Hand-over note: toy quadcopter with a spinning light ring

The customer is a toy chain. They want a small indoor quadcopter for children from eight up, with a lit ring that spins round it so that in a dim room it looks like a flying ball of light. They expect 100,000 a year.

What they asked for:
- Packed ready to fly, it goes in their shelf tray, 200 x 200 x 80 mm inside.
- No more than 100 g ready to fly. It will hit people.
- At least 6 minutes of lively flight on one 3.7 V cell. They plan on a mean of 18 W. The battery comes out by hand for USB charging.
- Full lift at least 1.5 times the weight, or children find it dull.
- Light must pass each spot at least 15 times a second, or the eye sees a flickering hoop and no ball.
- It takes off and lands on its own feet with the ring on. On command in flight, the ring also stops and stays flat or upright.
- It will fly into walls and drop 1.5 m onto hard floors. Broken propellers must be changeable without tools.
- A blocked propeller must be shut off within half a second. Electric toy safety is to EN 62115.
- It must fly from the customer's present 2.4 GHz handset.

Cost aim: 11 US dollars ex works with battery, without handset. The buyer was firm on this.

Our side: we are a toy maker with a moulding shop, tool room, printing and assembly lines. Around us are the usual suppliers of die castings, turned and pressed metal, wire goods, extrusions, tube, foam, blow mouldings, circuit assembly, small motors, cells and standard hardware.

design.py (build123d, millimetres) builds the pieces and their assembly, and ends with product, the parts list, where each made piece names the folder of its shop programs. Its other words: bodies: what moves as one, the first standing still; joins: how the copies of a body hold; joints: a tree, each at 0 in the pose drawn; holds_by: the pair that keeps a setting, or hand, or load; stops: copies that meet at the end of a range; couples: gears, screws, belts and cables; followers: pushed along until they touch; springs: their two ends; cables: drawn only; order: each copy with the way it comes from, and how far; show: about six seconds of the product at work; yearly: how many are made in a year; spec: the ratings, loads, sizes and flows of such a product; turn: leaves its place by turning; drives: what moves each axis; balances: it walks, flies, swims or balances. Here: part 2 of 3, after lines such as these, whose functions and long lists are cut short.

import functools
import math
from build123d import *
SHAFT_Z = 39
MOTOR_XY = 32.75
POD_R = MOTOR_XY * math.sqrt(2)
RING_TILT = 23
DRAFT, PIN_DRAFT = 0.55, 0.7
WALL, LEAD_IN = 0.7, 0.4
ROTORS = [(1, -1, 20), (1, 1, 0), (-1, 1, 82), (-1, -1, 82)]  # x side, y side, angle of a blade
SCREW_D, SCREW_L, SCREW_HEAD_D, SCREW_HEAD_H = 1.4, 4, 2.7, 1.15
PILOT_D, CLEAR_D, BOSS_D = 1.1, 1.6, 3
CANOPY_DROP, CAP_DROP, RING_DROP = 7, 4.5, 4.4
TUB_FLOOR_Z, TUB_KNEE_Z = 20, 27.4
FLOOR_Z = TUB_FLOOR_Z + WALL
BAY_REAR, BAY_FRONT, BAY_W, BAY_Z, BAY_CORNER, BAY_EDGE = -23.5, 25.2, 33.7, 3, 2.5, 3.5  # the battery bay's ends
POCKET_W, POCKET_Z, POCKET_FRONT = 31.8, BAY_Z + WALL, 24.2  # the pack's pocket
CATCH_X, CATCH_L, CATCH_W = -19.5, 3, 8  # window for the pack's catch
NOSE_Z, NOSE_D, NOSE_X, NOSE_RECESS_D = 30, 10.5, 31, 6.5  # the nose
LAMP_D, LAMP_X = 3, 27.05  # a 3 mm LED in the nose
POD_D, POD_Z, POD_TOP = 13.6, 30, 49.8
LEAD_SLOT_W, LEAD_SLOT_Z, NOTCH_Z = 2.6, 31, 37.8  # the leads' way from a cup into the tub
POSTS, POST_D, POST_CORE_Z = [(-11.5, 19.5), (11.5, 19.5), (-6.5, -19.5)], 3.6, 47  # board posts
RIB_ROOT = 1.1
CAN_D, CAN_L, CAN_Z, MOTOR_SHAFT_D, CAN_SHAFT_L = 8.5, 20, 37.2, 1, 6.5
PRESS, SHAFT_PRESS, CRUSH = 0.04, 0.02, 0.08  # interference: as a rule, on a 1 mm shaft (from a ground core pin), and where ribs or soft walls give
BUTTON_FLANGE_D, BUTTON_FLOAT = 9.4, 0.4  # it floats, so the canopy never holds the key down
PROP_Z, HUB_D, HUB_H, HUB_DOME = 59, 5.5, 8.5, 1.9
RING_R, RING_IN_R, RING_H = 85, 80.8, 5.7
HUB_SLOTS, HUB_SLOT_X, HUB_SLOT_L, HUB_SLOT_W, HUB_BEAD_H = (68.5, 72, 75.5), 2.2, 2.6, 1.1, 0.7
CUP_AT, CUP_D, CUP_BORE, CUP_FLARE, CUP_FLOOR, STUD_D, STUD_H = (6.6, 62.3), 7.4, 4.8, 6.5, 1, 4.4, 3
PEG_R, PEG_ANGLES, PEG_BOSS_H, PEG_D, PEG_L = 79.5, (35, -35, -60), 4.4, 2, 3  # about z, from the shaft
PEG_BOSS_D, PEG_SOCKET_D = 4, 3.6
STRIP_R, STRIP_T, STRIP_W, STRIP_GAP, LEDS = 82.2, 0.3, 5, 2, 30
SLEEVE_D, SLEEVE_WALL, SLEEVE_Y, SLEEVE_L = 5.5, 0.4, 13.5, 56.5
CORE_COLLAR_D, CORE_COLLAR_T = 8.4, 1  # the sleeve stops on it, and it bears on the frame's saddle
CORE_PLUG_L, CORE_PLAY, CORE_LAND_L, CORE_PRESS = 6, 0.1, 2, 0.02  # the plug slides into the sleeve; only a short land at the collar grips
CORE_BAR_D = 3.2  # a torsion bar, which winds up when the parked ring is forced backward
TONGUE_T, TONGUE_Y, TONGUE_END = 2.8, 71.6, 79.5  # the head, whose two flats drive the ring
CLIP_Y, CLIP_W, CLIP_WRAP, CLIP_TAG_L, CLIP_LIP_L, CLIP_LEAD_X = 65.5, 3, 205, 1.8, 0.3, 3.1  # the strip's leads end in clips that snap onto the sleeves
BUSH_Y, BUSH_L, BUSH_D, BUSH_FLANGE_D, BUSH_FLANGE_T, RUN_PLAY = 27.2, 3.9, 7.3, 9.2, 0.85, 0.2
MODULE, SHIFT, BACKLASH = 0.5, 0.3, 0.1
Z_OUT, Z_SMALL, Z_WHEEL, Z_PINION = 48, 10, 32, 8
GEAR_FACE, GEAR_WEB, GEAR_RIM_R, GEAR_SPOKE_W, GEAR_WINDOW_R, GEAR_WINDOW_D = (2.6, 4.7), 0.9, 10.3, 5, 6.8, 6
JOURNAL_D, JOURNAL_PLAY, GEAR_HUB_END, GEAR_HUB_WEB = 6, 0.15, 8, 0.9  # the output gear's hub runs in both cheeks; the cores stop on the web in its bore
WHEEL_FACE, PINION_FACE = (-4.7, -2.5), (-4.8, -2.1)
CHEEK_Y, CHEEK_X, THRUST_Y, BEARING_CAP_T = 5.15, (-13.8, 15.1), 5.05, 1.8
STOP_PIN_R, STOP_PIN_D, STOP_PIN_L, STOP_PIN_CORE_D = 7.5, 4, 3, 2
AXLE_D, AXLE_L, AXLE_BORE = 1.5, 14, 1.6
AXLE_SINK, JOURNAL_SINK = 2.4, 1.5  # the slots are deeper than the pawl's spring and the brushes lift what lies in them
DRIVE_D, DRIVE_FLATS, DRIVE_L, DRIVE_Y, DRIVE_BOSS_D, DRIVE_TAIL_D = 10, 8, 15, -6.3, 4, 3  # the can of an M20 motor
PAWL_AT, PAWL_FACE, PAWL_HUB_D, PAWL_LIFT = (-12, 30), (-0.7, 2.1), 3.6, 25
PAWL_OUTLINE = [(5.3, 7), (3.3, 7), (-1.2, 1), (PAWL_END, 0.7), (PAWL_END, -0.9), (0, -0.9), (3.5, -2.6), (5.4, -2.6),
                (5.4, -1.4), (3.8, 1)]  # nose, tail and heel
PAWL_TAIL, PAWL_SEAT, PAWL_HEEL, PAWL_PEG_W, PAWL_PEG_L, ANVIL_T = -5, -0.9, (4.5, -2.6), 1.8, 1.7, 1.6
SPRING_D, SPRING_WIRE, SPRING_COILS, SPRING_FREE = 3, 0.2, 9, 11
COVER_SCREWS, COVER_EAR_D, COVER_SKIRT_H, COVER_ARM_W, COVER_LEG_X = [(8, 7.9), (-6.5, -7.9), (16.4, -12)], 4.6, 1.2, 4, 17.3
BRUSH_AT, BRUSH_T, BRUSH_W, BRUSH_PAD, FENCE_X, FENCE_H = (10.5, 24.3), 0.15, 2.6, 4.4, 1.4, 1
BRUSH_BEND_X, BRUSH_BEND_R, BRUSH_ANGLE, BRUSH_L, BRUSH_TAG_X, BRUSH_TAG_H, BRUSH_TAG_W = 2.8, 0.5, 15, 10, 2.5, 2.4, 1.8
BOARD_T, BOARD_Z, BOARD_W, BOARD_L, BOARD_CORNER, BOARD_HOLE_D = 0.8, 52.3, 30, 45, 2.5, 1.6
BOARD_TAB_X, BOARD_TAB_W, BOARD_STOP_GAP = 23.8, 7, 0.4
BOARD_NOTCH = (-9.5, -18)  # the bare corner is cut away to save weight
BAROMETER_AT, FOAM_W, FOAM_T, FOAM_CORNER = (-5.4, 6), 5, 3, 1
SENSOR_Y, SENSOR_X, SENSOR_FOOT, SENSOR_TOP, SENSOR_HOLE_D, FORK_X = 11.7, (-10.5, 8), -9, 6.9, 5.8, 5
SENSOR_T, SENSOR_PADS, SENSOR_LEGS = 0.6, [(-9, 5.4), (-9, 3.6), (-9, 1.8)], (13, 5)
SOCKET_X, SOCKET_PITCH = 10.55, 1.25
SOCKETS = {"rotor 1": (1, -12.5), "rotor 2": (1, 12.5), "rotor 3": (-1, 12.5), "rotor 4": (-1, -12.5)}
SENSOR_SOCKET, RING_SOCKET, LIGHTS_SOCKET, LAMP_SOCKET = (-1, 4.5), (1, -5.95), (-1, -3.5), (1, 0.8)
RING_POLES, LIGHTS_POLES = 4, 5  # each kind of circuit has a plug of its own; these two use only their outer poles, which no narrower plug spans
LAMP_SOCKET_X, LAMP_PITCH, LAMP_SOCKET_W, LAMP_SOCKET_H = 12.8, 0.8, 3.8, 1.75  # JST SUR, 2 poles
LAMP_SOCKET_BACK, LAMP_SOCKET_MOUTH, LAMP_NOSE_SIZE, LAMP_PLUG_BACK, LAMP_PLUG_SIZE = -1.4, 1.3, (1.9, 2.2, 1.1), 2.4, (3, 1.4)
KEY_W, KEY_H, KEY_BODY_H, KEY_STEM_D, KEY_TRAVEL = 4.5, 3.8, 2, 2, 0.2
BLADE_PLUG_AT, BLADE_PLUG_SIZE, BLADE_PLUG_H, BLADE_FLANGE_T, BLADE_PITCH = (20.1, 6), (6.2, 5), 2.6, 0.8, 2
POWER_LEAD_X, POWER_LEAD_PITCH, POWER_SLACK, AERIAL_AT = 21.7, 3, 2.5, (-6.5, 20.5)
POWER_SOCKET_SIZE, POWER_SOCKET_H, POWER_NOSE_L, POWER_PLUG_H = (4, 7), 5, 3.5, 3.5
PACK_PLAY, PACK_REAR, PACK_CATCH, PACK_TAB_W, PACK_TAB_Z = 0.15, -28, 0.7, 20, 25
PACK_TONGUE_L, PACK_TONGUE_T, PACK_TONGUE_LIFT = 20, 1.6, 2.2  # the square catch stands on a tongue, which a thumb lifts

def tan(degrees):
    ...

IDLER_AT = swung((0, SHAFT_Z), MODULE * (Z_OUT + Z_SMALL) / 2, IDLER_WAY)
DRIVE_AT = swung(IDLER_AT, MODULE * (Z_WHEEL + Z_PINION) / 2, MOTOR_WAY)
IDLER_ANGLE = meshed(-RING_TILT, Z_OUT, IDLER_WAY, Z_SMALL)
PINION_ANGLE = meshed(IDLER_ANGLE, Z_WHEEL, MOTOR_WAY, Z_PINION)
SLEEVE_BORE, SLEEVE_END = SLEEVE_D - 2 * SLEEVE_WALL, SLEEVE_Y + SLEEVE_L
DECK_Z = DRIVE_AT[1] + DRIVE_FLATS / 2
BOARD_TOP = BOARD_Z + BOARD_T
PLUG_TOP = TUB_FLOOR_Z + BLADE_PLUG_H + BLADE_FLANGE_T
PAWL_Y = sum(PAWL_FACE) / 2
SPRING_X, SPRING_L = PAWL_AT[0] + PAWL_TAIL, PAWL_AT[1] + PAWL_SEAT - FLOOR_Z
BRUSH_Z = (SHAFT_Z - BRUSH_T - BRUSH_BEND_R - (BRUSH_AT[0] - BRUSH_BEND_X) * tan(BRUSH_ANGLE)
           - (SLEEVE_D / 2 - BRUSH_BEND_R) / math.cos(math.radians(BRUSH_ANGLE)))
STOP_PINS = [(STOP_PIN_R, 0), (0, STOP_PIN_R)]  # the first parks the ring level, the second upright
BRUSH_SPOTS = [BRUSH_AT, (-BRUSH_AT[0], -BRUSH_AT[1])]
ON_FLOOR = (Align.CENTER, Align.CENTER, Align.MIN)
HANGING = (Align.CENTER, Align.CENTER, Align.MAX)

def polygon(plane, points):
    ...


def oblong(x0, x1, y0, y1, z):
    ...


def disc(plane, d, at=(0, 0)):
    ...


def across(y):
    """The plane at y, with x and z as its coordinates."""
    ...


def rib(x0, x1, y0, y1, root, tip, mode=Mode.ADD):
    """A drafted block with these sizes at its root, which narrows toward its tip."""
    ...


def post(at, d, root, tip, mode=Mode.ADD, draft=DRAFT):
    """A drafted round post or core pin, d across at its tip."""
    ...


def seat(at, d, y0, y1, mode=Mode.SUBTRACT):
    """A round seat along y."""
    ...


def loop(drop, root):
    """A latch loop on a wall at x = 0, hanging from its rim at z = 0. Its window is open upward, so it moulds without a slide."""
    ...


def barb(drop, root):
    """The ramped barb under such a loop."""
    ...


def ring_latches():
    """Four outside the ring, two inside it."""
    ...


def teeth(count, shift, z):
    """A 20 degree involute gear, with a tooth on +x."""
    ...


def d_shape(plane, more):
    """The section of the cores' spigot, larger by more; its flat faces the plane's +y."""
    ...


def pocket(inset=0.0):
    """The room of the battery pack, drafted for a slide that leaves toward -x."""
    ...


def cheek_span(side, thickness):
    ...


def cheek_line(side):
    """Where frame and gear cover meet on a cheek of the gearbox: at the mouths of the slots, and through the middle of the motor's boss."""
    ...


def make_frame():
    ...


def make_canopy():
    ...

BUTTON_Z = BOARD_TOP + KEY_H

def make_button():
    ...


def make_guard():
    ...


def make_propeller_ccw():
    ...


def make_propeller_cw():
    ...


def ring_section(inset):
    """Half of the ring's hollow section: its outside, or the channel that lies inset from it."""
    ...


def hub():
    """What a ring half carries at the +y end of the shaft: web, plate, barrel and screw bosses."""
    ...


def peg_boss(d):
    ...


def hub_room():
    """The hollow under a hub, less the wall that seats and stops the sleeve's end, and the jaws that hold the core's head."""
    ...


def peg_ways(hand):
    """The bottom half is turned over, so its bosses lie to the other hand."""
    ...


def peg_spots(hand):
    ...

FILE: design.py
def ring_half(latch, hand):
    """What both halves share, open side down, with its share of the six latches."""
    with BuildPart(mode=Mode.PRIVATE) as hollow:
        revolve(ring_section(WALL), Axis.Z)
        with Locations((0, 0, STRIP_W / 2)):  # seats of the strip
            with PolarLocations((RING_R + RING_IN_R) / 2, 12, 15):
                Box(RING_R - RING_IN_R, WALL, RING_H, align=ON_FLOOR, mode=Mode.SUBTRACT)
        if hand < 0:  # a fin that stands in the gap between the strip's ends
            with Locations(((RING_R + RING_IN_R) / 2, 0, 1)):
                Box(RING_R - RING_IN_R, WALL, RING_H, align=ON_FLOOR, mode=Mode.SUBTRACT)
    with BuildPart() as part:
        revolve(ring_section(0), Axis.Z)
        with PolarLocations(0, 2):
            add(hub())
        with Locations(*peg_ways(hand)):
            add(peg_boss(PEG_SOCKET_D if hand > 0 else PEG_BOSS_D))
        with Locations(*ring_latches()):
            add(latch)
        add(hollow.part, mode=Mode.SUBTRACT)
        with PolarLocations(0, 2):
            add(hub_room(), mode=Mode.SUBTRACT)
        for end in (1, -1):
            x, y = end * CUP_AT[0], end * CUP_AT[1]
            post((x, y), CUP_BORE, RING_H + 1, CUP_FLOOR, Mode.SUBTRACT, CUP_FLARE)
            with Locations((x, y, 0)):
                Cylinder(CLEAR_D / 2, 2 * RING_H, mode=Mode.SUBTRACT)
            with Locations(Pos(-x, y, 0) * Rot(180, 0, 0)):
                CounterSinkHole(PILOT_D / 2, SCREW_D / 2, STUD_H + 0.1, 60)
            with Locations(*[(side * HUB_SLOT_X, end * at, 0) for side in (1, -1) for at in HUB_SLOTS]):
                Box(HUB_SLOT_L, HUB_SLOT_W, RING_H, align=ON_FLOOR, mode=Mode.SUBTRACT)
    return part.part


@functools.cache
def make_ring_top():
    with BuildPart() as part:
        add(ring_half(loop(RING_DROP, 1.2), 1))
        with Locations(*[Pos(*at) * Rot(180, 0, 0) for at in peg_spots(1)]):
            CounterSinkHole(PEG_D / 2, PEG_D / 2 + 0.25, RING_H, 90)
    return part.part


@functools.cache
def make_ring_bottom():
    with BuildPart() as part:
        add(ring_half(Rot(180, 0, 0) * barb(RING_DROP, 0.9), -1))
        with BuildPart(mode=Mode.SUBTRACT):
            for at in peg_spots(-1):
                post(at, PEG_D + 0.2, RING_H, 1)
        with Locations(*peg_spots(-1)):
            Cylinder((PEG_D + PRESS) / 2, PEG_L, align=HANGING)
        chamfer([e for e in part.edges().filter_by(GeomType.CIRCLE) if e.center().Z < -0.5], 0.3)
    return part.part


def make_led_strip():
    gap = math.degrees(STRIP_GAP / 2 / STRIP_R)
    with BuildPart() as part:
        with BuildSketch(Plane.XZ.rotated((0, 0, 180 + gap))):
            with Locations((STRIP_R, 0)):
                Rectangle(STRIP_T, STRIP_W)
        revolve(axis=Axis.Z, revolution_arc=360 - 2 * gap)
        with PolarLocations(STRIP_R + 0.5, LEDS, 180 / LEDS):
            Box(1, 3.5, 2.8)
    return part.part


def make_strip_clip():
    """A spring clip round a sleeve, which lies along y; its straight leg leads it on and takes the solder."""
    r = SLEEVE_D / 2
    with BuildPart() as part:
        revolve(oblong(r, r + BRUSH_T, -CLIP_W / 2, CLIP_W / 2, 0), Axis((0, 0, 0), (0, -1, 0)), CLIP_WRAP)
        ends = part.faces().filter_by(lambda face: face.geom_type == GeomType.PLANE and abs(face.normal_at().Y) < 0.5).sort_by(Axis.X)
        extrude(ends[0], amount=CLIP_LIP_L)
        extrude(ends[1], amount=CLIP_TAG_L)
    return part.part


# ======== Ring shaft
def make_core():
    collar_y, land_end, plug_end = SLEEVE_Y - CORE_COLLAR_T, SLEEVE_Y + CORE_LAND_L, SLEEVE_Y + CORE_PLUG_L
    collar, land, plug, bar = CORE_COLLAR_D / 2, (SLEEVE_BORE + CORE_PRESS) / 2, (SLEEVE_BORE - CORE_PLAY) / 2, CORE_BAR_D / 2
    with BuildPart() as part:
        revolve(polygon(Plane.XY, [(0, collar_y), (collar, collar_y), (collar, SLEEVE_Y - 0.2), (collar - LEAD_IN, SLEEVE_Y), (land, SLEEVE_Y), (land, land_end),
                                   (plug, land_end + 1), (plug, plug_end), (bar, plug_end + 1.5), (bar, TONGUE_Y), (plug, TONGUE_Y), (plug, TONGUE_END - LEAD_IN),
                                   (plug - LEAD_IN, TONGUE_END), (0, TONGUE_END)]), Axis.Y)
        for side in (1, -1):
            extrude(oblong(*sorted((side * TONGUE_T / 2, side * collar)), TONGUE_Y, TONGUE_END, 0), amount=collar, both=True, mode=Mode.SUBTRACT)
        extrude(d_shape(across(collar_y), 0), amount=collar_y - GEAR_HUB_WEB / 2)
        chamfer(part.faces().sort_by(Axis.Y)[0].edges(), 0.3)
    return part.part


def make_sleeve():
    with BuildPart() as part:
        with BuildSketch():
            Circle(SLEEVE_D / 2)
            Circle(SLEEVE_BORE / 2, mode=Mode.SUBTRACT)
        extrude(amount=SLEEVE_L)
    return part.part


def make_bush():
    bore = (SLEEVE_D + RUN_PLAY) / 2
    with BuildPart() as part:
        revolve(polygon(Plane.XZ, [(bore + 0.3, 0), (BUSH_FLANGE_D / 2, 0), (BUSH_FLANGE_D / 2, BUSH_FLANGE_T), (BUSH_D / 2, BUSH_FLANGE_T),
                                   (BUSH_D / 2, BUSH_L - 0.2), (BUSH_D / 2 - 0.1, BUSH_L), (bore + 0.05, BUSH_L), (bore, BUSH_L - 0.8), (bore, 0.3)]), Axis.Z)
    return part.part


# ======== Ring drive; each gear's z is the product's y
@functools.cache
def make_output_gear():
    low, high = GEAR_FACE
    with BuildPart() as part:
        extrude(teeth(Z_OUT, -SHIFT, low), amount=high - low, dir=(0, 0, 1))
        with BuildSketch(Plane.XY.offset(low + GEAR_WEB)):  # a full spoke stays behind each stop pin
            Circle(GEAR_RIM_R)
            with PolarLocations(STOP_PIN_R, 2, angular_range=180):
                Rectangle(2 * STOP_PIN_R, GEAR_SPOKE_W, mode=Mode.SUBTRACT)
        extrude(amount=high - low, mode=Mode.SUBTRACT)
        with PolarLocations(GEAR_WINDOW_R, 3, 155, 210):
            Hole(GEAR_WINDOW_D / 2)
        for end in (GEAR_HUB_END, -GEAR_HUB_END):
            post((0, 0), JOURNAL_D - 2 * (GEAR_HUB_END - CHEEK_Y - RIB_ROOT / 2) * tan(DRAFT), low, end)
        for at in STOP_PINS:
            post(at, STOP_PIN_D - 0.04, low, low - STOP_PIN_L)
            post(at, STOP_PIN_CORE_D, high, low - STOP_PIN_L + GEAR_WEB, Mode.SUBTRACT)
        for way in (1, -1):
            extrude(d_shape(Plane.XY.rotated((0, 0, 180)).offset(way * GEAR_HUB_WEB / 2), -PRESS), amount=GEAR_HUB_END, dir=(0, 0, way), mode=Mode.SUBTRACT)
        flats = part.faces().filter_by(Plane.XY).sort_by(Axis.Z)
        chamfer(flats[0].inner_wires()[0].edges() + flats[-1].inner_wires()[0].edges(), 0.25)
    return part.part


@functools.cache
def make_compound_gear():
    low, high = WHEEL_FACE
    with BuildPart() as part:
        extrude(teeth(Z_WHEEL, -SHIFT, low), amount=high - low, dir=(0, 0, 1))
        extrude(disc(Plane.XY.offset(low), MODULE * (Z_WHEEL - 8)), amount=high - low - GEAR_WEB, mode=Mode.SUBTRACT)
        extrude(teeth(Z_SMALL, SHIFT, high), amount=THRUST_Y - high, dir=(0, 0, 1))
        extrude(disc(Plane.XY.offset(-THRUST_Y), PAWL_HUB_D), amount=high + THRUST_Y)
        with Locations((0, 0, THRUST_Y)):
            CounterSinkHole(AXLE_BORE / 2, AXLE_BORE / 2 + 0.25, 2 * THRUST_Y, 90)
    return part.part


def make_pinion():
    with BuildPart() as part:
        extrude(teeth(Z_PINION, SHIFT, PINION_FACE[0]), amount=PINION_FACE[1] - PINION_FACE[0], dir=(0, 0, 1))
        with Locations(Pos(0, 0, PINION_FACE[0]) * Rot(180, 0, 0)):
            CounterSinkHole((MOTOR_SHAFT_D - SHAFT_PRESS) / 2, MOTOR_SHAFT_D / 2 + 0.15, 4, 90)
    return part.part


def make_pawl():
    with BuildPart() as part:
        with BuildSketch(across(PAWL_Y)):
            add(polygon(Plane.XY, PAWL_OUTLINE))
            Circle(PAWL_HUB_D / 2 + 0.1)
        extrude(amount=(PAWL_FACE[1] - PAWL_FACE[0]) / 2, both=True, taper=DRAFT)
        for end in (THRUST_Y, -THRUST_Y):
            extrude(disc(Plane((0, PAWL_Y, 0), z_dir=(0, end, 0)), PAWL_HUB_D), amount=abs(end - PAWL_Y), taper=DRAFT)
        with Locations((PAWL_TAIL, PAWL_Y, PAWL_SEAT + 0.3)):
            Box(PAWL_PEG_W, 1.3, PAWL_PEG_L + 0.3, align=HANGING)
        with Locations(Pos(0, THRUST_Y, 0) * Rot(-90, 0, 0)):
            CounterSinkHole(AXLE_BORE / 2, AXLE_BORE / 2 + 0.25, 2 * THRUST_Y, 90)
    return part.part


def make_pawl_spring():
    with BuildPart() as part:
        with BuildSketch():
            Circle(SPRING_D / 2)
            Circle(SPRING_D / 2 - SPRING_WIRE, mode=Mode.SUBTRACT)
        extrude(amount=SPRING_L)
    return part.part


@functools.cache
def make_gear_cover():
    """Caps the output gear's bearings and the axle slots, and holds the ring motor, the sensor board and the battery plug down."""
    left, right = CHEEK_X
    edge, motor_x, arm, top = CHEEK_Y + RIB_ROOT, DRIVE_AT[0], COVER_ARM_W / 2, DECK_Z + WALL
    with BuildPart(mode=Mode.PRIVATE) as ear:  # its skirt finds a screw boss
        bore, rim = BOSS_D / 2 + 0.06, COVER_EAR_D / 2
        revolve(polygon(Plane.XZ, [(0, 0), (bore, 0), (bore, 0.3 - COVER_SKIRT_H), (bore + 0.25, -COVER_SKIRT_H), (rim, -COVER_SKIRT_H), (rim, WALL), (0, WALL)]), Axis.Z)
    with BuildPart() as part:
        for side in (1, -1):
            span = cheek_span(side, RIB_ROOT)
            with BuildPart():
                rib(left, right, *span, DECK_Z, TUB_KNEE_Z)
                rib(-JOURNAL_D / 2 - 0.6, JOURNAL_D / 2 + 0.6, *cheek_span(side, BEARING_CAP_T), DECK_Z, SHAFT_Z)
                # each step stands a little back from the frame's
                line = [(x + 0.06 * ((x > DRIVE_AT[0]) - (x < 6)) * (x > left), z) for x, z in cheek_line(side)]
                extrude(polygon(Plane.XZ, [(line[0][0], DECK_Z), *line, (line[-1][0], DECK_Z)]), amount=10, both=True, mode=Mode.INTERSECT)
            for x, z in (PAWL_AT, IDLER_AT):  # tongues that go down the slots onto the axles
                with BuildPart():
                    rib(x - AXLE_D / 2 + 0.05, x + AXLE_D / 2 - 0.05, -edge, edge, z + AXLE_SINK + 0.1, z + AXLE_D / 2 + 0.03)
                    rib(left, right, *span, DECK_Z, TUB_KNEE_Z, Mode.INTERSECT)
        rib(PAWL_AT[0] + 1.2, -4.8, 0, edge + 1, TUB_KNEE_Z, DECK_Z - 2, Mode.SUBTRACT)
        seat((0, SHAFT_Z), JOURNAL_D + JOURNAL_PLAY, -GEAR_HUB_END, GEAR_HUB_END)
        seat(DRIVE_AT, DRIVE_BOSS_D + 0.04, DRIVE_Y - 1, DRIVE_Y + 2)
        leg = (COVER_LEG_X - 0.7, COVER_LEG_X + 0.7, CHEEK_Y - 0.1, edge + 0.1)
        rib(*leg, DECK_Z, PLUG_TOP + 0.15)
        rib(right - 1, COVER_LEG_X, CHEEK_Y + 0.05, edge - 0.05, DECK_Z, SHAFT_Z)
        with BuildSketch(Plane.XY.offset(DECK_Z)):
            add(oblong(right - 1, *leg[1:], 0))
            add(oblong(left, right, -edge, edge, 0))
            add(oblong(-JOURNAL_D / 2 - 0.6, JOURNAL_D / 2 + 0.6, -CHEEK_Y - BEARING_CAP_T, CHEEK_Y + BEARING_CAP_T, 0))
            add(oblong(motor_x - arm, motor_x + arm, DRIVE_Y - DRIVE_L + 3, 0, 0))
            add(oblong(motor_x, COVER_SCREWS[2][0], COVER_SCREWS[2][1] - arm, COVER_SCREWS[2][1] + arm, 0))
            add(oblong(-arm, arm, 0, SENSOR_Y + 1.2, 0))
            Rectangle(23, 2 * CHEEK_Y, mode=Mode.SUBTRACT)
        extrude(amount=WALL)
        with Locations(*[(*at, DECK_Z) for at in COVER_SCREWS]):
            add(ear.part)
            Cylinder(CLEAR_D / 2, WALL, align=ON_FLOOR, mode=Mode.SUBTRACT)
        for y in (SENSOR_Y + 0.7, SENSOR_Y - SENSOR_T - 0.7):
            rib(-arm, arm, y - 0.5, y + 0.5, DECK_Z, DECK_Z - 1)
        # The flight board stands clear of the gearbox; it meets this stop only under a hard press on its key.
        rib(-1.5, 1.5, *cheek_span(-1, 1), top, BOARD_Z - BOARD_STOP_GAP)
    return part.part


def make_brush():
    """A leaf that presses up against a sleeve, with a solder tag behind its screw."""
    r, t, a = BRUSH_BEND_R, BRUSH_T, math.radians(BRUSH_ANGLE)
    bend = lambda radius, angle: (BRUSH_BEND_X + radius * math.sin(angle), t + r - radius * math.cos(angle))
    tip = lambda radius: (bend(radius, a)[0] + BRUSH_L * math.cos(a), bend(radius, a)[1] + BRUSH_L * math.sin(a))
    with BuildPart() as part:
        with BuildSketch():
            RectangleRounded(BRUSH_PAD, BRUSH_PAD, 0.5)
            add(oblong(0, BRUSH_BEND_X, -BRUSH_W / 2, BRUSH_W / 2, 0))
            add(oblong(-BRUSH_TAG_X, 0, -BRUSH_TAG_W / 2, BRUSH_TAG_W / 2, 0))
            Circle(CLEAR_D / 2, mode=Mode.SUBTRACT)
        extrude(amount=t)
        with BuildSketch(Plane.XZ):
            with BuildLine():
                ThreePointArc(bend(r, 0), bend(r, a / 2), bend(r, a))
                Polyline(bend(r, a), tip(r), tip(r + t), bend(r + t, a))
                ThreePointArc(bend(r + t, a), bend(r + t, a / 2), bend(r + t, 0))
                Line(bend(r + t, 0), bend(r, 0))
            make_face()
        extrude(amount=BRUSH_W / 2, both=True)
        with BuildSketch(Plane.XZ):
            with Locations((-BRUSH_TAG_X, t + r)):
                Circle(r + t)
                Circle(r, mode=Mode.SUBTRACT)
                Rectangle(1, 1, align=(Align.MAX, Align.MAX), mode=Mode.INTERSECT)
            with Locations((-BRUSH_TAG_X - r, t + r)):
                Rectangle(t, BRUSH_TAG_H, align=(Align.MAX, Align.MIN))
        extrude(amount=BRUSH_TAG_W / 2, both=True)
        extrude(disc(Plane.YZ.offset(-BRUSH_TAG_X), 0.7, (0, t + r + BRUSH_TAG_H - 0.9)), amount=-1, mode=Mode.SUBTRACT)
    return part.part


# ======== Boards
def flight_board_outline():
    x, y, tab0, tab1 = BOARD_W / 2, BOARD_L / 2, BLADE_PLUG_AT[1] - BOARD_TAB_W / 2, BLADE_PLUG_AT[1] + BOARD_TAB_W / 2
    c, t, e, (u, v) = BOARD_CORNER, BOARD_TAB_X, 0.8, BOARD_NOTCH
    return [(u + e, -y), (x - c, -y), (x, c - y), (x, tab0 - e), (x + e, tab0), (t - e, tab0), (t, tab0 + e), (t, tab1 - e), (t - e, tab1), (x + e, tab1),
            (x, tab1 + e), (x, y - c), (x - c, y), (c - x, y), (-x, y - c), (-x, v + e), (e - x, v), (u - e, v), (u, v - e), (u, e - y)]


def power_leads():
    return [(POWER_LEAD_X, BLADE_PLUG_AT[1] + side * POWER_LEAD_PITCH / 2) for side in (1, -1)]


def make_flight_board():
    with BuildPart() as part:
        with BuildSketch():
            Polygon(*flight_board_outline(), align=None)
            with Locations(*POSTS):
                Circle(BOARD_HOLE_D / 2, mode=Mode.SUBTRACT)
        extrude(amount=BOARD_T)
    return part.part


def make_sensor_board():
    with BuildPart() as part:
        with BuildSketch():
            add(oblong(*SENSOR_X, SENSOR_FOOT, SENSOR_TOP, 0))
            Circle(SENSOR_HOLE_D / 2, mode=Mode.SUBTRACT)
        extrude(amount=SENSOR_T)
    return part.part


def make_barometer_foam():
    """Open-cell foam that keeps the rotors' wash off the barometer."""
    with BuildPart() as part:
        with BuildSketch():
            RectangleRounded(FOAM_W, FOAM_W, FOAM_CORNER)
        extrude(amount=FOAM_T)
    return part.part


# ======== Bought parts
def make_screw():
    with BuildPart() as part:
        r, head = SCREW_D / 2, SCREW_HEAD_D / 2
        revolve(polygon(Plane.XZ, [(0, -SCREW_L), (0.15, -SCREW_L), (r, 0.8 * SCREW_D - SCREW_L), (r, 0), (head, 0), (head, 0.65), (head - 0.4, SCREW_HEAD_H), (0, SCREW_HEAD_H)]), Axis.Z)
        with Locations((0, 0, SCREW_HEAD_H)):
            with PolarLocations(0, 2, angular_range=180):
                Box(SCREW_D, 0.35, 1.3, mode=Mode.SUBTRACT)
    return part.part


def make_axle():
    with BuildPart() as part:
        Cylinder(AXLE_D / 2, AXLE_L, align=ON_FLOOR)
        chamfer(part.edges().filter_by(GeomType.CIRCLE), 0.15)
    return part.part


def make_rotor_motor():
    with BuildPart() as part:
        Cylinder(CAN_D / 2, CAN_L, align=ON_FLOOR)
        chamfer(part.edges().filter_by(GeomType.CIRCLE), 0.25)
        with Locations((0, 0, CAN_L)):
            Cylinder(1.5, 0.6, align=ON_FLOOR)
        with Locations((0, 0, 2)):
            Cylinder(MOTOR_SHAFT_D / 2 + 0.02, CAN_L, align=ON_FLOOR, mode=Mode.SUBTRACT)
    return part.part


def make_rotor_shaft():
    with BuildPart() as part:
        with Locations((0, 0, 2.02)):
            Cylinder(MOTOR_SHAFT_D / 2, CAN_L + CAN_SHAFT_L - 2.02, align=ON_FLOOR)
        chamfer(part.edges().group_by(Axis.Z)[-1], 0.15)
    return part.part


def make_ring_motor():
    with BuildPart() as part:
        with BuildSketch(Plane.XY.offset(DRIVE_Y)):
            Circle(DRIVE_D / 2)
            Rectangle(DRIVE_D, DRIVE_FLATS, mode=Mode.INTERSECT)
        extrude(amount=-DRIVE_L)
        extrude(disc(Plane.XY.offset(DRIVE_Y), DRIVE_BOSS_D), amount=1)
        extrude(disc(Plane.XY.offset(DRIVE_Y - DRIVE_L), DRIVE_TAIL_D), amount=-1.1)
        with Locations((2.6, -2, DRIVE_Y - DRIVE_L), (-2.6, -2, DRIVE_Y - DRIVE_L)):
            Box(0.3, 1.2, 1.6, align=HANGING)
        extrude(disc(Plane.XY.offset(DRIVE_Y - DRIVE_L + 1), MOTOR_SHAFT_D + 0.04), amount=DRIVE_L + 1, mode=Mode.SUBTRACT)
    return part.part


def make_ring_motor_shaft():
    with BuildPart() as part:
        extrude(disc(Plane.XY.offset(DRIVE_Y - DRIVE_L + 1.02), MOTOR_SHAFT_D), amount=PINION_FACE[1] - DRIVE_Y + DRIVE_L - 1.02)
        chamfer(part.edges().group_by(Axis.Z)[-1], 0.15)
    return part.part


def make_angle_sensor():
    with BuildPart() as part:
        with BuildSketch():
            RectangleRounded(12, 11, 1.5)
            Circle(2.65, mode=Mode.SUBTRACT)
        extrude(amount=2.1)
        with GridLocations(*SENSOR_LEGS, 2, 2):
            Box(1.4, 1, 0.3, align=ON_FLOOR)
    return part.part


def make_angle_sensor_rotor():
    with BuildPart() as part:
        extrude(disc(Plane.XY.offset(-SENSOR_T - 0.2), 5.25), amount=SENSOR_T + 2.5)
        extrude(d_shape(Plane.XY, 0.04), amount=4, both=True, mode=Mode.SUBTRACT)
    return part.part


def make_head_lamp():
    with BuildPart() as part:
        Cylinder(LAMP_D / 2, 5.16, align=ON_FLOOR)
        fillet(part.edges().group_by(Axis.Z)[-1], 1.45)
        Cylinder(1.9, 1, align=ON_FLOOR)
        with GridLocations(2.54, 1, 2, 1):
            Box(0.5, 0.5, 4, align=HANGING)
    return part.part


def make_socket(poles):
    """A 1.25 mm right-angle header; its mouth faces +x."""
    width = 3 + SOCKET_PITCH * (poles - 1)
    with BuildPart() as part:
        extrude(oblong(-1.05, 4.45, -width / 2, width / 2, 0), amount=3.5)
        extrude(oblong(1.2, 4.45, 0.45 - width / 2, width / 2 - 0.45, 0.45), amount=2.6, mode=Mode.SUBTRACT)
        extrude(oblong(1.2, 4.45, -0.5, 0.5, 3), amount=1, mode=Mode.SUBTRACT)
    return part.part


def make_plug(poles):
    width = 3 + SOCKET_PITCH * (poles - 1)
    with BuildPart() as part:
        extrude(oblong(1.2, 4.45, 0.43 - width / 2, width / 2 - 0.43, 0.43), amount=2.64)
        extrude(oblong(4.45, 5.2, -width / 2, width / 2, 0.45), amount=2.8)
        extrude(oblong(2, 4.45, -0.45, 0.45, 3), amount=0.4)
    return part.part


def make_lamp_socket():
    """A 0.8 mm right-angle header; its mouth faces +x."""
    with BuildPart() as part:
        extrude(oblong(LAMP_SOCKET_BACK, LAMP_SOCKET_MOUTH, -LAMP_SOCKET_W / 2, LAMP_SOCKET_W / 2, 0), amount=LAMP_SOCKET_H)
        with Locations((LAMP_SOCKET_MOUTH, 0, LAMP_SOCKET_H / 2)):
            Box(*LAMP_NOSE_SIZE, align=(Align.MAX, Align.CENTER, Align.CENTER), mode=Mode.SUBTRACT)
    return part.part


def make_lamp_plug():
    length, width, height = LAMP_NOSE_SIZE
    with BuildPart() as part:
        with Locations((LAMP_SOCKET_MOUTH, 0, LAMP_SOCKET_H / 2)):
            Box(length, width + PRESS, height + PRESS, align=(Align.MAX, Align.CENTER, Align.CENTER))
            Box(LAMP_PLUG_BACK - LAMP_SOCKET_MOUTH, *LAMP_PLUG_SIZE, align=(Align.MIN, Align.CENTER, Align.CENTER))
    return part.part


def make_power_key():
    with BuildPart() as part:
        Box(KEY_W, KEY_W, KEY_BODY_H, align=ON_FLOOR)
        extrude(disc(Plane.XY.offset(1 - KEY_TRAVEL), KEY_STEM_D + 0.1), amount=2, mode=Mode.SUBTRACT)
    return part.part


def make_key_plunger():
    with BuildPart() as part:
        extrude(disc(Plane.XY.offset(1), KEY_STEM_D), amount=KEY_H - 1)
    return part.part


def power_nose(more):
    """The section of the power plug's nose at the socket's mouth; two cut corners key it."""
    with BuildSketch(Plane.XY.offset(-POWER_SOCKET_H)) as outline:
        Rectangle(POWER_SOCKET_SIZE[0] - 1.2 + more, POWER_SOCKET_SIZE[1] - 1.2 + more)
        chamfer(outline.vertices().group_by(Axis.Y)[0], 0.9)
    return outline.sketch


def make_power_socket():
    """It hangs under the flight board, mouth down."""
    with BuildPart() as part:
        Box(*POWER_SOCKET_SIZE, POWER_SOCKET_H, align=HANGING)
        extrude(power_nose(0), amount=POWER_NOSE_L + 0.1, mode=Mode.SUBTRACT)
    return part.part


def make_power_plug():
    with BuildPart() as part:
        extrude(power_nose(PRESS), amount=POWER_NOSE_L)
        chamfer(part.faces().sort_by(Axis.Z)[-1].edges(), 0.3)
        with Locations((0, 0, -POWER_SOCKET_H)):
            Box(*POWER_SOCKET_SIZE, POWER_PLUG_H, align=HANGING)
    return part.part


def make_battery_plug():
    """Two blades at 2.0 mm pitch, which the pack slides onto."""
    length, width = BLADE_PLUG_SIZE
    with BuildPart() as part:
        Box(length, width, BLADE_PLUG_H, align=ON_FLOOR)
        with Locations((0, 0, BLADE_PLUG_H)):
            Box(length + 1, width + 1, BLADE_FLANGE_T, align=ON_FLOOR)
        extrude(oblong(0, length / 2 - 0.2, 0.2 - width / 2, width / 2 - 0.2, 0), amount=-5.5)
        with BuildSketch(Plane.XY.offset(-1.5)):
            with GridLocations(1, BLADE_PITCH, 1, 2):
                Polygon((0, -0.2), (0, 0.2), (-2.3, 0.2), (-2.8, 0.05), (-2.8, -0.05), (-2.3, -0.2), align=None)
        extrude(amount=3.5, dir=(0, 0, -1))
    return part.part

def make_battery():
    x, y = BLADE_PLUG_AT
    catch, belly = CATCH_X - CATCH_L / 2 + 0.1, POCKET_Z + PACK_PLAY + 0.1
    rear, root, back, half = PACK_REAR - 1, PACK_REAR + PACK_TONGUE_L, belly + PACK_TONGUE_T, CATCH_W / 2 - 0.3
    with BuildPart() as part:
        with BuildSketch(Plane.YZ.offset(BAY_REAR - 0.1)) as grip:
            with Locations((0, (BAY_Z + TUB_FLOOR_Z - 0.3) / 2)):
                Rectangle(BAY_W - 0.6, TUB_FLOOR_Z - BAY_Z - 0.3)
            fillet(grip.vertices().group_by(Axis.Y)[0], BAY_EDGE)
        extrude(amount=PACK_REAR - BAY_REAR + 0.1)
        chamfer(part.faces().sort_by(Axis.X)[0].edges(), 0.8)
        # a tab that rises under the tub's slope
        extrude(polygon(Plane.XZ, [(PACK_REAR, TUB_FLOOR_Z - 2), (BAY_REAR - 0.3, TUB_FLOOR_Z - 2), (BAY_REAR - 0.3, PACK_TAB_Z - 3.6), (PACK_REAR + 0.8, PACK_TAB_Z),
                                   (PACK_REAR, PACK_TAB_Z)]), amount=PACK_TAB_W / 2, both=True)
        add(pocket(PACK_PLAY))
        # the catch, and the gap that frees its tongue
        extrude(polygon(Plane.XZ, [(catch, belly), (catch, POCKET_Z - PACK_CATCH), (catch + 0.5, POCKET_Z - PACK_CATCH), (catch + 2.7, belly)]), amount=half, both=True)
        with BuildPart(mode=Mode.SUBTRACT):
            extrude(polygon(Plane.XZ, [(rear, 0), (root, 0), (root, back + 0.6), (rear, back + PACK_TONGUE_LIFT)]), amount=half + 0.6, both=True)
            extrude(oblong(rear, root, -half, half, 0), amount=back, dir=(0, 0, 1), mode=Mode.SUBTRACT)
        # the notch for the plug and the slots for its blades, each with a funnel
        mouth, floor = POCKET_FRONT - PACK_PLAY, TUB_FLOOR_Z - 5.8
        notch = [(x - 0.05, 2.6), (mouth - 1, 2.6), (mouth, 3.2)]
        extrude(polygon(Plane.XY.offset(floor), [(u, y - v) for u, v in notch] + [(u, y + v) for u, v in notch[::-1]]), amount=6, dir=(0, 0, 1), mode=Mode.SUBTRACT)
        with BuildSketch(Plane.XY.offset(floor + 0.4)):
            with Locations((x, y - BLADE_PITCH / 2), (x, y + BLADE_PITCH / 2)):
                Polygon((0, -0.6), (0, 0.6), (-0.9, 0.2), (-3, 0.2), (-3, -0.2), (-0.9, -0.2), align=None)
        extrude(amount=4.3, dir=(0, 0, 1), mode=Mode.SUBTRACT)
    return part.part


# ======== Assembly
RING = Pos(0, 0, SHAFT_Z) * Rot(0, -RING_TILT, 0)
ALONG_Y = Rot(-90, 0, 0)
ENDS = [Rot(0, 0, 0), Rot(0, 0, 180)]
POWER = Pos(POWER_LEAD_X, BLADE_PLUG_AT[1], BOARD_Z)
SENSOR = Pos(0, SENSOR_Y, SHAFT_Z) * Rot(90, 0, 0)


def on_shaft(at, angle=0):
    return Pos(at[0], 0, at[1]) * ALONG_Y * Rot(0, 0, angle)


def on_rotor(k, z, angle=0):
    return Pos(ROTORS[k][0] * MOTOR_XY, ROTORS[k][1] * MOTOR_XY, z) * Rot(0, 0, angle)


def on_board(side, y, x=SOCKET_X):
    return Pos(side * x, y, BOARD_TOP) * Rot(0, 0, 90 - 90 * side)


if __name__ == "__main__":
    screw, axle, motor, shaft = make_screw(), make_axle(), make_rotor_motor(), make_rotor_shaft()
    core, sleeve, bush, brush, clip = make_core(), make_sleeve(), make_bush(), make_brush(), make_strip_clip()
    socket, plug = make_socket(2), make_plug(2)
    assembly = Compound(children=[
        Location() * make_frame(),  # Frame-1
        Pos(0, 0, SHAFT_Z) * make_canopy(),  # Canopy-1
        Pos(0, 0, BUTTON_Z) * make_button(),  # Button-1
        Pos(0, 0, POD_TOP) * make_guard(),  # Guard-1
        *[on_rotor(k, CAN_Z) * motor for k in range(4)],  # Rotor motor
        *[on_rotor(k, CAN_Z) * shaft for k in range(4)],  # Rotor shaft
        *[on_rotor(k, PROP_Z, ROTORS[k][2] - 30) * make_propeller_ccw() for k in (0, 2)],  # Propeller ccw
        *[on_rotor(k, PROP_Z, ROTORS[k][2] - 30) * make_propeller_cw() for k in (1, 3)],  # Propeller cw
        RING * make_ring_top(),  # Ring top-1
        RING * Rot(0, 180, 0) * make_ring_bottom(),  # Ring bottom-1
        RING * make_led_strip(),  # LED strip-1
        *[RING * end * Pos(0, CLIP_Y, 0) * clip for end in ENDS],  # Strip clip
        *[RING * end * core for end in ENDS],  # Core
        *[RING * end * Pos(0, SLEEVE_Y, 0) * ALONG_Y * sleeve for end in ENDS],  # Sleeve
        *[Pos(0, 0, SHAFT_Z) * end * Pos(0, BUSH_Y, 0) * ALONG_Y * bush for end in ENDS],  # Bush
        on_shaft((0, SHAFT_Z), -RING_TILT) * make_output_gear(),  # Output gear-1
        on_shaft(IDLER_AT, IDLER_ANGLE) * make_compound_gear(),  # Compound gear-1
        on_shaft(DRIVE_AT, PINION_ANGLE) * make_pinion(),  # Pinion-1
        on_shaft(DRIVE_AT) * make_ring_motor(),  # Ring motor-1
        on_shaft(DRIVE_AT) * make_ring_motor_shaft(),  # Ring motor shaft-1
        *[on_shaft(at) * Pos(0, 0, -AXLE_L / 2) * axle for at in (IDLER_AT, PAWL_AT)],  # Axle
        Pos(PAWL_AT[0], 0, PAWL_AT[1]) * make_pawl(),  # Pawl-1
        Pos(SPRING_X, PAWL_Y, FLOOR_Z) * make_pawl_spring(),  # Pawl spring-1
        Location() * make_gear_cover(),  # Gear cover-1
        *[end * Pos(*BRUSH_AT, BRUSH_Z) * Rot(0, 0, 180) * brush for end in ENDS],  # Brush
        SENSOR * make_sensor_board(),  # Sensor board-1
        SENSOR * Pos(0, 0, SENSOR_T) * make_angle_sensor(),  # Angle sensor-1
        SENSOR * Pos(0, 0, SENSOR_T) * Rot(0, 0, RING_TILT) * make_angle_sensor_rotor(),  # Angle sensor rotor-1
        Pos(0, 0, BOARD_Z) * make_flight_board(),  # Flight board-1
        *[on_board(*at) * socket for at in SOCKETS.values()],  # Socket
        *[on_board(*at) * plug for at in SOCKETS.values()],  # Plug
        on_board(*SENSOR_SOCKET) * make_socket(3),  # Sensor socket-1
        on_board(*SENSOR_SOCKET) * make_plug(3),  # Sensor plug-1
        on_board(*RING_SOCKET) * make_socket(RING_POLES),  # Ring motor socket-1
        on_board(*RING_SOCKET) * make_plug(RING_POLES),  # Ring motor plug-1
        on_board(*LIGHTS_SOCKET) * make_socket(LIGHTS_POLES),  # Lights socket-1
        on_board(*LIGHTS_SOCKET) * make_plug(LIGHTS_POLES),  # Lights plug-1
        on_board(*LAMP_SOCKET, LAMP_SOCKET_X) * make_lamp_socket(),  # Lamp socket-1
        on_board(*LAMP_SOCKET, LAMP_SOCKET_X) * make_lamp_plug(),  # Lamp plug-1
        POWER * make_power_socket(),  # Power socket-1
        POWER * make_power_plug(),  # Power plug-1
        Pos(*BAROMETER_AT, BOARD_TOP) * make_barometer_foam(),  # Barometer foam-1
        Pos(0, 0, BOARD_TOP) * make_power_key(),  # Power key-1
        Pos(0, 0, BOARD_TOP) * make_key_plunger(),  # Key plunger-1
        Pos(LAMP_X, 0, NOSE_Z) * Rot(0, 90, 0) * Rot(0, 0, 90) * make_head_lamp(),  # Head lamp-1
        Pos(*BLADE_PLUG_AT, TUB_FLOOR_Z) * make_battery_plug(),  # Battery plug-1
        Location() * make_battery(),  # Battery-1
        *[Pos(*at, BRUSH_Z + BRUSH_T) * screw for at in BRUSH_SPOTS],  # Screw
        *[Pos(*at, DECK_Z + WALL) * screw for at in COVER_SCREWS],  # Screw
        *[Pos(*at, BOARD_TOP) * screw for at in POSTS],  # Screw
        *[RING * Rot(0, flip, 0) * end * Pos(*CUP_AT, CUP_FLOOR) * screw for flip in (0, 180) for end in ENDS],  # Screw
    ])


# ======== Leads
def lead(body, d, colour, *corners):
    """A stranded lead along straight runs, with bends of a good three diameters' radius."""
    points = [Vector(*p) for p in corners]
    ways = [(b - a).normalized() for a, b in zip(points, points[1:])]
    through = [(points[0], ways[0])]
    for corner, before, after in zip(points[1:], ways, ways[1:]):
        back = 3.3 * d * tan(before.get_angle(after) / 2)
        through += [(corner - before * back, before), (corner + after * back, after)]
    through.append((points[-1], ways[-1]))
    return {"d": d, "finish": f"{colour} plastic", "through": [[body, [round(v, 2) for v in p], [round(v, 3) for v in way]] for p, way in through]}


def into_plug(at, pole, poles=2, pitch=SOCKET_PITCH, back=SOCKET_X + 5.2, height=1.75, reach=19.4):
    """The last three corners of a lead: up past the board's edge and into its plug."""
    side, y = at
    y += pitch * (pole - (poles - 1) / 2)
    return [(side * reach, y, BOARD_Z - 3.5), (side * reach, y, BOARD_TOP + height), (side * back, y, BOARD_TOP + height)]


def rotor_leads(k):
    """White is plus on a motor that turns anticlockwise, red on one that turns clockwise."""
    sx, sy, _ = ROTORS[k]
    spot = lambda r, t, z: (sx * (r - t) / math.sqrt(2), sy * (r + t) / math.sqrt(2), z)
    return [lead("frame", 0.9, colour, spot(POD_R, t, CAN_Z), spot(POD_R, t, 33), spot(36, t, 33), spot(31.5, t, NOTCH_Z + 0.6),
                 spot(24, t, NOTCH_Z + 0.6), spot(23.2, t, 43), *into_plug(SOCKETS[f"rotor {k + 1}"], (t * sy > 0)))
            for t, colour in zip((0.55, -0.55), ("white", "black") if k % 2 == 0 else ("blue", "red"))]


def ring_point(x, y, z):
    return tuple((RING * Pos(x, y, z)).position)


TAB_Y, TAB_Z = DRIVE_Y - DRIVE_L - 1.6, DRIVE_AT[1] + 2
TAG_X, TAG_Z = BRUSH_AT[0] + BRUSH_TAG_X + BRUSH_BEND_R + BRUSH_T / 2, BRUSH_Z + BRUSH_T + BRUSH_BEND_R + BRUSH_TAG_H
SENSOR_LEADS = [lead("frame", 0.6, colour, (x, SENSOR_Y, SHAFT_Z + z), (x, SENSOR_Y + 2.6, SHAFT_Z + z), (-15.5, SENSOR_Y + 2.6, SHAFT_Z + z), (-16.6 - 0.9 * k, 9, SHAFT_Z + z),
                     *into_plug(SENSOR_SOCKET, 2 - k, 3)) for k, ((x, z), colour) in enumerate(zip(SENSOR_PADS, ("red", "yellow", "black")))]
DRIVE_LEADS = [lead("frame", 0.6, "red", (DRIVE_AT[0] + 2.6, TAB_Y + 0.5, TAB_Z + 0.6), (DRIVE_AT[0] + 2.6, TAB_Y + 0.5, 48.6),
                    (15.5, -15, 48.9), (16.5, -9, 49.3), *into_plug(RING_SOCKET, 0, RING_POLES)[1:]),
               lead("frame", 0.6, "black", (DRIVE_AT[0] - 2.6, TAB_Y + 0.5, TAB_Z + 0.6), (DRIVE_AT[0] - 2.6, TAB_Y + 0.5, 48.6), (6.5, -13, 48.9), (17, -4.1, 49.3),
                    *into_plug(RING_SOCKET, RING_POLES - 1, RING_POLES)[1:])]
BRUSH_LEADS = [lead("frame", 0.6, "red", (TAG_X, BRUSH_AT[1], TAG_Z), (TAG_X, BRUSH_AT[1], 41), (15.8, 17, 45), (13, 9.5, 48.5), (-8, 9.5, 49.8), (-15, -1, 49.8),
                    (-19.4, -1, 49.8), *into_plug(LIGHTS_SOCKET, LIGHTS_POLES - 1, LIGHTS_POLES)[1:]),
               lead("frame", 0.6, "black", (-TAG_X, -BRUSH_AT[1], TAG_Z), (-TAG_X, -BRUSH_AT[1], 41), (-14.5, -14, 44), (-19.4, -6, 46),
                    *into_plug(LIGHTS_SOCKET, 0, LIGHTS_POLES)[1:])]
LAMP_LEADS = [lead("frame", 0.4, colour, (LAMP_X - 3.5, side * 1.27, NOSE_Z + 0.25), (LAMP_X - 3.5, side * 1.27, 38),
                   *into_plug(LAMP_SOCKET, side > 0, pitch=LAMP_PITCH, back=LAMP_SOCKET_X + LAMP_PLUG_BACK, height=LAMP_SOCKET_H / 2))
              for side, colour in ((1, "black"), (-1, "red"))]
POWER_LEADS = [lead("frame", 1.5, colour, (x, y, PLUG_TOP), (x, y, 26.5), (x + POWER_SLACK, y + POWER_SLACK / 2, 33.5), (x, y, 40.5),
                    (x, y, BOARD_Z - POWER_SOCKET_H - POWER_PLUG_H)) for (x, y), colour in zip(power_leads(), ("red", "black"))]
STRIP_WAY = [(SLEEVE_D / 2 + BRUSH_T + 0.25, CLIP_Y - 1, -CLIP_TAG_L / 2), (CLIP_LEAD_X, HUB_SLOTS[0], 0), (CLIP_LEAD_X, STRIP_R - STRIP_T / 2, 0)]
STRIP_LEADS = [lead("ring", 0.5, colour, *[ring_point(end * x, end * y, z) for x, y, z in STRIP_WAY]) for end, colour in ((1, "red"), (-1, "black"))]
AERIAL = lead("frame", 0.6, "grey", (*AERIAL_AT, BOARD_TOP), (AERIAL_AT[0], AERIAL_AT[1] - 1, 56.8), (AERIAL_AT[0], -9, 56.8))


def made(folder, material, finish, **more):
    return {"folder": folder, "material": material, "finish": finish, **more}


def bought(name, grams, finish, **more):
    return {"bought": name, "grams": grams, "finish": finish, **more}


def names(piece, numbers):
    return [f"{piece}-{n}" for n in numbers]


def put(*copies, way=(0, 0, 1), travel=40):
    return {"put": list(copies), "from": list(way), "travel": travel}


def rotors(degrees):
    """Neighbours turn opposite ways."""
    return {f"rotor {k + 1}": (-1) ** k * degrees for k in range(4)}


UP = list(Vector(ring_point(0, 0, 1)) - Vector(0, 0, SHAFT_Z))
DOWN = [-v for v in UP]
PROPELLERS = ["Propeller ccw-1", "Propeller cw-1", "Propeller ccw-2", "Propeller cw-2"]
ROTOR_MOTOR = "coreless brushed motor 8520, 3.7 V 1.8 A 6.7 W"
RING_MOTOR = "brushed motor M20 10 x 8 x 15, 3.7 V 0.3 A 1 W"
POSITION_SENSOR = "endless rotary position sensor 10k, 12 mm, D hole 4"
TACT_SWITCH = "tactile push switch 4.5 x 4.5 x 3.8, 12 V 50 mA"
CIRCUITS = ["Sensor", "Ring motor", "Lights", "Lamp"]  # each has its own kind of socket and plug
RING_MOTOR_RPM, RATIO = 9600, Z_OUT / Z_SMALL * Z_WHEEL / Z_PINION
LEVEL = RING_TILT

product = {
    "name": "Toy quadcopter with a spinning light ring",
    "yearly": 100000,
    "pieces": {
        "Frame": made("frame", "PP", "black plastic"),
        "Canopy": made("canopy", "PP", "white plastic"),
        "Button": made("button", "ABS", "white plastic"),
        "Guard": made("guard", "PP", "white plastic"),
        "Propeller ccw": made("propeller_ccw", "PA6", "black plastic"),
        "Propeller cw": made("propeller_cw", "PA6", "black plastic"),
        "Ring top": made("ring_top", "PP", "#f4f4f0 plastic"),
        "Ring bottom": made("ring_bottom", "PP", "#f4f4f0 plastic"),
        "Core": made("core", "PA6-GF30", "#e8e0c8 plastic"),
        "Sleeve": made("sleeve", "aluminium 6061-T6", "nickel"),
        "Strip clip": made("strip_clip", "phosphor bronze", "phosphor bronze", flexible=True),
        "Bush": made("bush", "acetal (POM)", "black plastic"),
        "Output gear": made("output_gear", "acetal (POM)", "white plastic"),
        "Compound gear": made("compound_gear", "PA6", "#e8e0c8 plastic"),
        "Pinion": made("pinion", "acetal (POM)", "white plastic"),
        "Pawl": made("pawl", "PA6", "#e8e0c8 plastic"),
        "Pawl spring": made("pawl_spring", "stainless steel 304", "stainless steel"),
        "Gear cover": made("gear_cover", "PP", "black plastic"),
        "Brush": made("brush", "phosphor bronze", "phosphor bronze", flexible=True),
        "Flight board": made("flight_board", "FR4", "green"),
        "Sensor board": made("sensor_board", "FR4", "green"),
        "Barometer foam": made("barometer_foam", "foam", "black rubber"),
        "Rotor motor": bought(ROTOR_MOTOR, 4.7, "nickel"),  # two of each hand, told apart by their leads
        "Rotor shaft": bought(ROTOR_MOTOR, 0.15, "steel"),
        "Ring motor": bought(RING_MOTOR, 3.1, "nickel"),
        "Ring motor shaft": bought(RING_MOTOR, 0.1, "steel"),
        "Angle sensor": bought(POSITION_SENSOR, 0.3, "black plastic"),
        "Angle sensor rotor": bought(POSITION_SENSOR, 0.05, "white plastic"),
        "Power key": bought(TACT_SWITCH, 0.08, "steel"),
        "Key plunger": bought(TACT_SWITCH, 0.01, "black plastic"),
        "LED strip": bought("LED strip 5 mm, 30 self-cycling RGB LEDs, 3.7 V 1.1 W", 2, "white plastic", flexible=True),
        "Head lamp": {"bought": "LED 3", "finish": "clear"},
        "Socket": bought("1.25 mm header, 2 poles, right angle, 2.5 A", 0.05, "#efe8d8 plastic"),
        "Plug": bought("1.25 mm keyed plug, 2 poles, 2.5 A", 0.03, "white plastic"),
        "Sensor socket": bought("1.25 mm header, 3 poles, right angle", 0.06, "#efe8d8 plastic"),
        "Sensor plug": bought("1.25 mm keyed plug, 3 poles", 0.04, "white plastic"),
        "Ring motor socket": bought("1.25 mm header, 4 poles, right angle, 2 A", 0.08, "#efe8d8 plastic"),
        "Ring motor plug": bought("1.25 mm keyed plug, 4 poles, 2 A", 0.04, "white plastic"),
        "Lights socket": bought("1.25 mm header, 5 poles, right angle, 2 A", 0.09, "#efe8d8 plastic"),
        "Lights plug": bought("1.25 mm keyed plug, 5 poles, 2 A", 0.05, "white plastic"),
        "Lamp socket": bought("0.8 mm header, 2 poles, right angle, 0.5 A", 0.03, "#efe8d8 plastic"),
        "Lamp plug": bought("0.8 mm keyed plug, 2 poles, 0.5 A", 0.01, "white plastic"),
        "Power socket": bought("keyed power header, 2 poles at 3.0 mm, 15 A", 0.2, "black plastic"),
        "Power plug": bought("keyed power plug, 2 poles at 3.0 mm, 15 A", 0.2, "black plastic"),
        "Battery plug": bought("blade battery connector, 2 poles at 2.0 mm, 15 A", 0.3, "black plastic"),
        "Battery": bought("slide-in LiPo battery pack 3.7 V 550 mAh 25C with protection, thermistor and USB charging", 15, "black plastic"),
        "Axle": {"bought": "ISO2338 1.5x14"},
        "Screw": {"bought": "TAPPING 1.4x4"},
    },
    "bodies": {
        "frame": ["Frame-1"],
        "ring": ["Ring top-1", "Ring bottom-1", "LED strip-1", "Core-1", "Core-2", "Sleeve-1", "Sleeve-2", "Output gear-1", "Angle sensor rotor-1",
                 "Strip clip-1", "Strip clip-2", *names("Screw", range(9, 13))],
        "compound gear": ["Compound gear-1"],
        "pinion": ["Pinion-1", "Ring motor shaft-1"],
        "pawl": ["Pawl-1"],
        "button": ["Button-1"],
        "key": ["Key plunger-1"],
        **{f"rotor {k + 1}": [PROPELLERS[k], f"Rotor shaft-{k + 1}"] for k in range(4)},
    },
    "joins": [
        ["Canopy-1", "Frame-1", "snap"], ["Guard-1", "Frame-1", "snap"], ["Battery-1", "Frame-1", "snap"],
        ["Battery plug-1", "Frame-1", "press"], ["Head lamp-1", "Frame-1", "press"],
        ["Ring top-1", "Ring bottom-1", "snap"],  # six loops; six tight pegs and four screws hold too
        ["Pinion-1", "Ring motor shaft-1", "press"],
        *[[f"Rotor motor-{k + 1}", other, "press"] for k in range(4) for other in ("Frame-1", "Guard-1")],
        *[[PROPELLERS[k], f"Rotor shaft-{k + 1}", "press"] for k in range(4)],
        *[[f"Core-{n}", other, "press"] for n in (1, 2) for other in (f"Sleeve-{n}", "Output gear-1")],
        *[[f"Strip clip-{n}", f"Sleeve-{n}", "snap"] for n in (1, 2)],
        ["Power socket-1", "Flight board-1", "solder"], ["Power plug-1", "Power socket-1", "press"], ["Barometer foam-1", "Flight board-1", "glue"],
        ["Angle sensor-1", "Sensor board-1", "solder"], ["Power key-1", "Flight board-1", "solder"],
        *[[f"{circuit} socket-1", "Flight board-1", "solder"] for circuit in CIRCUITS],
        *[[f"{circuit} plug-1", f"{circuit} socket-1", "press"] for circuit in CIRCUITS],
        *[[f"Socket-{n}", "Flight board-1", "solder"] for n in range(1, 5)],
        *[[f"Plug-{n}", f"Socket-{n}", "press"] for n in range(1, 5)],  # these plugs hold by friction ramps and pull out by hand
    ],
    "joints": [
        # The ring turns all round only forward and in flight: backward the pawl stops it level or upright, and the floor at 24 degrees
        {"name": "ring", "type": "hinge", "on": "frame", "moves": "ring", "at": [0, 0, SHAFT_Z], "axis": [0, 1, 0]},
        {"name": "compound gear", "type": "hinge", "on": "frame", "moves": "compound gear", "at": [IDLER_AT[0], 0, IDLER_AT[1]], "axis": [0, 1, 0]},
        {"name": "pinion", "type": "hinge", "on": "frame", "moves": "pinion", "at": [DRIVE_AT[0], DRIVE_Y, DRIVE_AT[1]], "axis": [0, 1, 0]},
        {"name": "pawl", "type": "hinge", "on": "frame", "moves": "pawl", "at": [PAWL_AT[0], 0, PAWL_AT[1]], "axis": [0, 1, 0], "range": [-PAWL_LIFT, 0]},
        {"name": "button", "type": "slide", "on": "frame", "moves": "button", "at": [0, 0, BUTTON_Z], "axis": [0, 0, 1], "range": [-KEY_TRAVEL, BUTTON_FLOAT],
         "holds_by": "hand"},
        {"name": "key", "type": "slide", "on": "frame", "moves": "key", "at": [0, 0, BUTTON_Z], "axis": [0, 0, 1], "range": [-KEY_TRAVEL, 0],
         "holds_by": ["Power key-1", "Key plunger-1"]},
        *[{"name": f"rotor {k + 1}", "type": "hinge", "on": "frame", "moves": f"rotor {k + 1}", "at": [x * MOTOR_XY, y * MOTOR_XY, CAN_Z + CAN_L], "axis": [0, 0, 1]}
          for k, (x, y, _) in enumerate(ROTORS)],
    ],
    "stops": [{"joint": "pawl", "at": 0, "between": ["Pawl-1", "Frame-1"]},
              {"joint": "pawl", "at": -PAWL_LIFT, "between": ["Pawl-1", "Frame-1"]},
              {"joint": "button", "at": BUTTON_FLOAT, "between": ["Button-1", "Canopy-1"]},
              {"joint": "button", "at": -KEY_TRAVEL, "between": ["Button-1", "Key plunger-1"]},
              {"joint": "key", "at": -KEY_TRAVEL, "between": ["Key plunger-1", "Power key-1"]}],
    "couples": [{"follows": "compound gear", "drive": "ring", "ratio": -Z_OUT / Z_SMALL, "between": ["Compound gear-1", "Output gear-1"]},
                {"follows": "pinion", "drive": "compound gear", "ratio": -Z_WHEEL / Z_PINION, "between": ["Pinion-1", "Compound gear-1"]}],
    "followers": [{"joint": "pawl", "between": ["Pawl-1", "Output gear-1"], "toward": 1},
                  {"joint": "key", "between": ["Key plunger-1", "Button-1"], "toward": 1}],
    "springs": [{"copy": "Pawl spring-1", "from": ["frame", [SPRING_X, PAWL_Y, FLOOR_Z]], "to": ["pawl", [SPRING_X, PAWL_Y, FLOOR_Z + SPRING_L]]}],
    "drives": [
        # The ring motor gives 0.35 mN m running and 1.2 mN m stalled; the gears pass 80 per cent
        {"joint": "ring", "by": ["Ring motor-1", "Ring motor shaft-1"], "rated": 0.005, "peak": 0.018, "speed": round(RING_MOTOR_RPM * 6 / RATIO), "brake": False},
        # A rotor motor stalls at 5 mN m and 6 A, which its driver cuts back to 2.5 A. With its propeller it lifts 22 g at 18,500 rpm and 1.4 A (hovering),
        # 28 g at its rated 1.8 A, and 37 g at 24,100 rpm and 2.4 A (full throttle).
        *[{"joint": f"rotor {k + 1}", "by": [f"Rotor motor-{k + 1}", f"Rotor shaft-{k + 1}"], "rated": 0.0015, "peak": 0.005, "speed": 180000, "brake": False} for k in range(4)],
    ],
    "balances": True,
    # Rails: VBAT 3.7 V, 4.5 A hovering and 11.4 A at most (rotors at their limit, ring stalled), from the 13.75 A pack through its protection, the blade plug,
    # two AWG 20 leads and the power plug J9; +3V0 0.1 A from U2, which the power key starts and U1 holds on.
    # Rotor motors 1 to 4: VBAT, low-side switches Q1 to Q4 (5 A, 20 A in a pulse), two AWG 26 leads each to J1 to J4. U1 reads the shunts R21 to R24 (10 milliohm) in every PWM period
    # through a low-offset quad amplifier (gain 20), holds each motor to 2.5 A, and stops all four if one takes over 1 A per volt of its mean voltage
    # for 0.3 s (a blocked propeller; 0.65 A per volt at full throttle, 1.6 blocked).
    # Ring motor: VBAT, 0.3 A and 1 A stalled, H-bridge Q6 to Q9, two leads to J5 (4 poles). Head lamp: +3V0, 10 mA through R13, two AWG 32 leads to J6 (0.8 mm).
    # LED strip: 0.3 A through the high-side switch Q10, which leaves the sleeves dead when it is off, and the 0.5 A resettable fuse F1; J7 (5 poles), two leads to the brushes,
    # and from the clips on the sleeves two leads to the strip.
    # Angle sensor: +3V0, wiper to an analogue input of U1, three leads to J8.
    # Stop: the power key resets U1 through Q5, whatever its program does, and the pull-downs then shut every motor's switch; the handset stops them through U1.
    "cables": [*[wire for k in range(4) for wire in rotor_leads(k)], *DRIVE_LEADS, *SENSOR_LEADS, *BRUSH_LEADS, *LAMP_LEADS, *POWER_LEADS, *STRIP_LEADS, AERIAL],
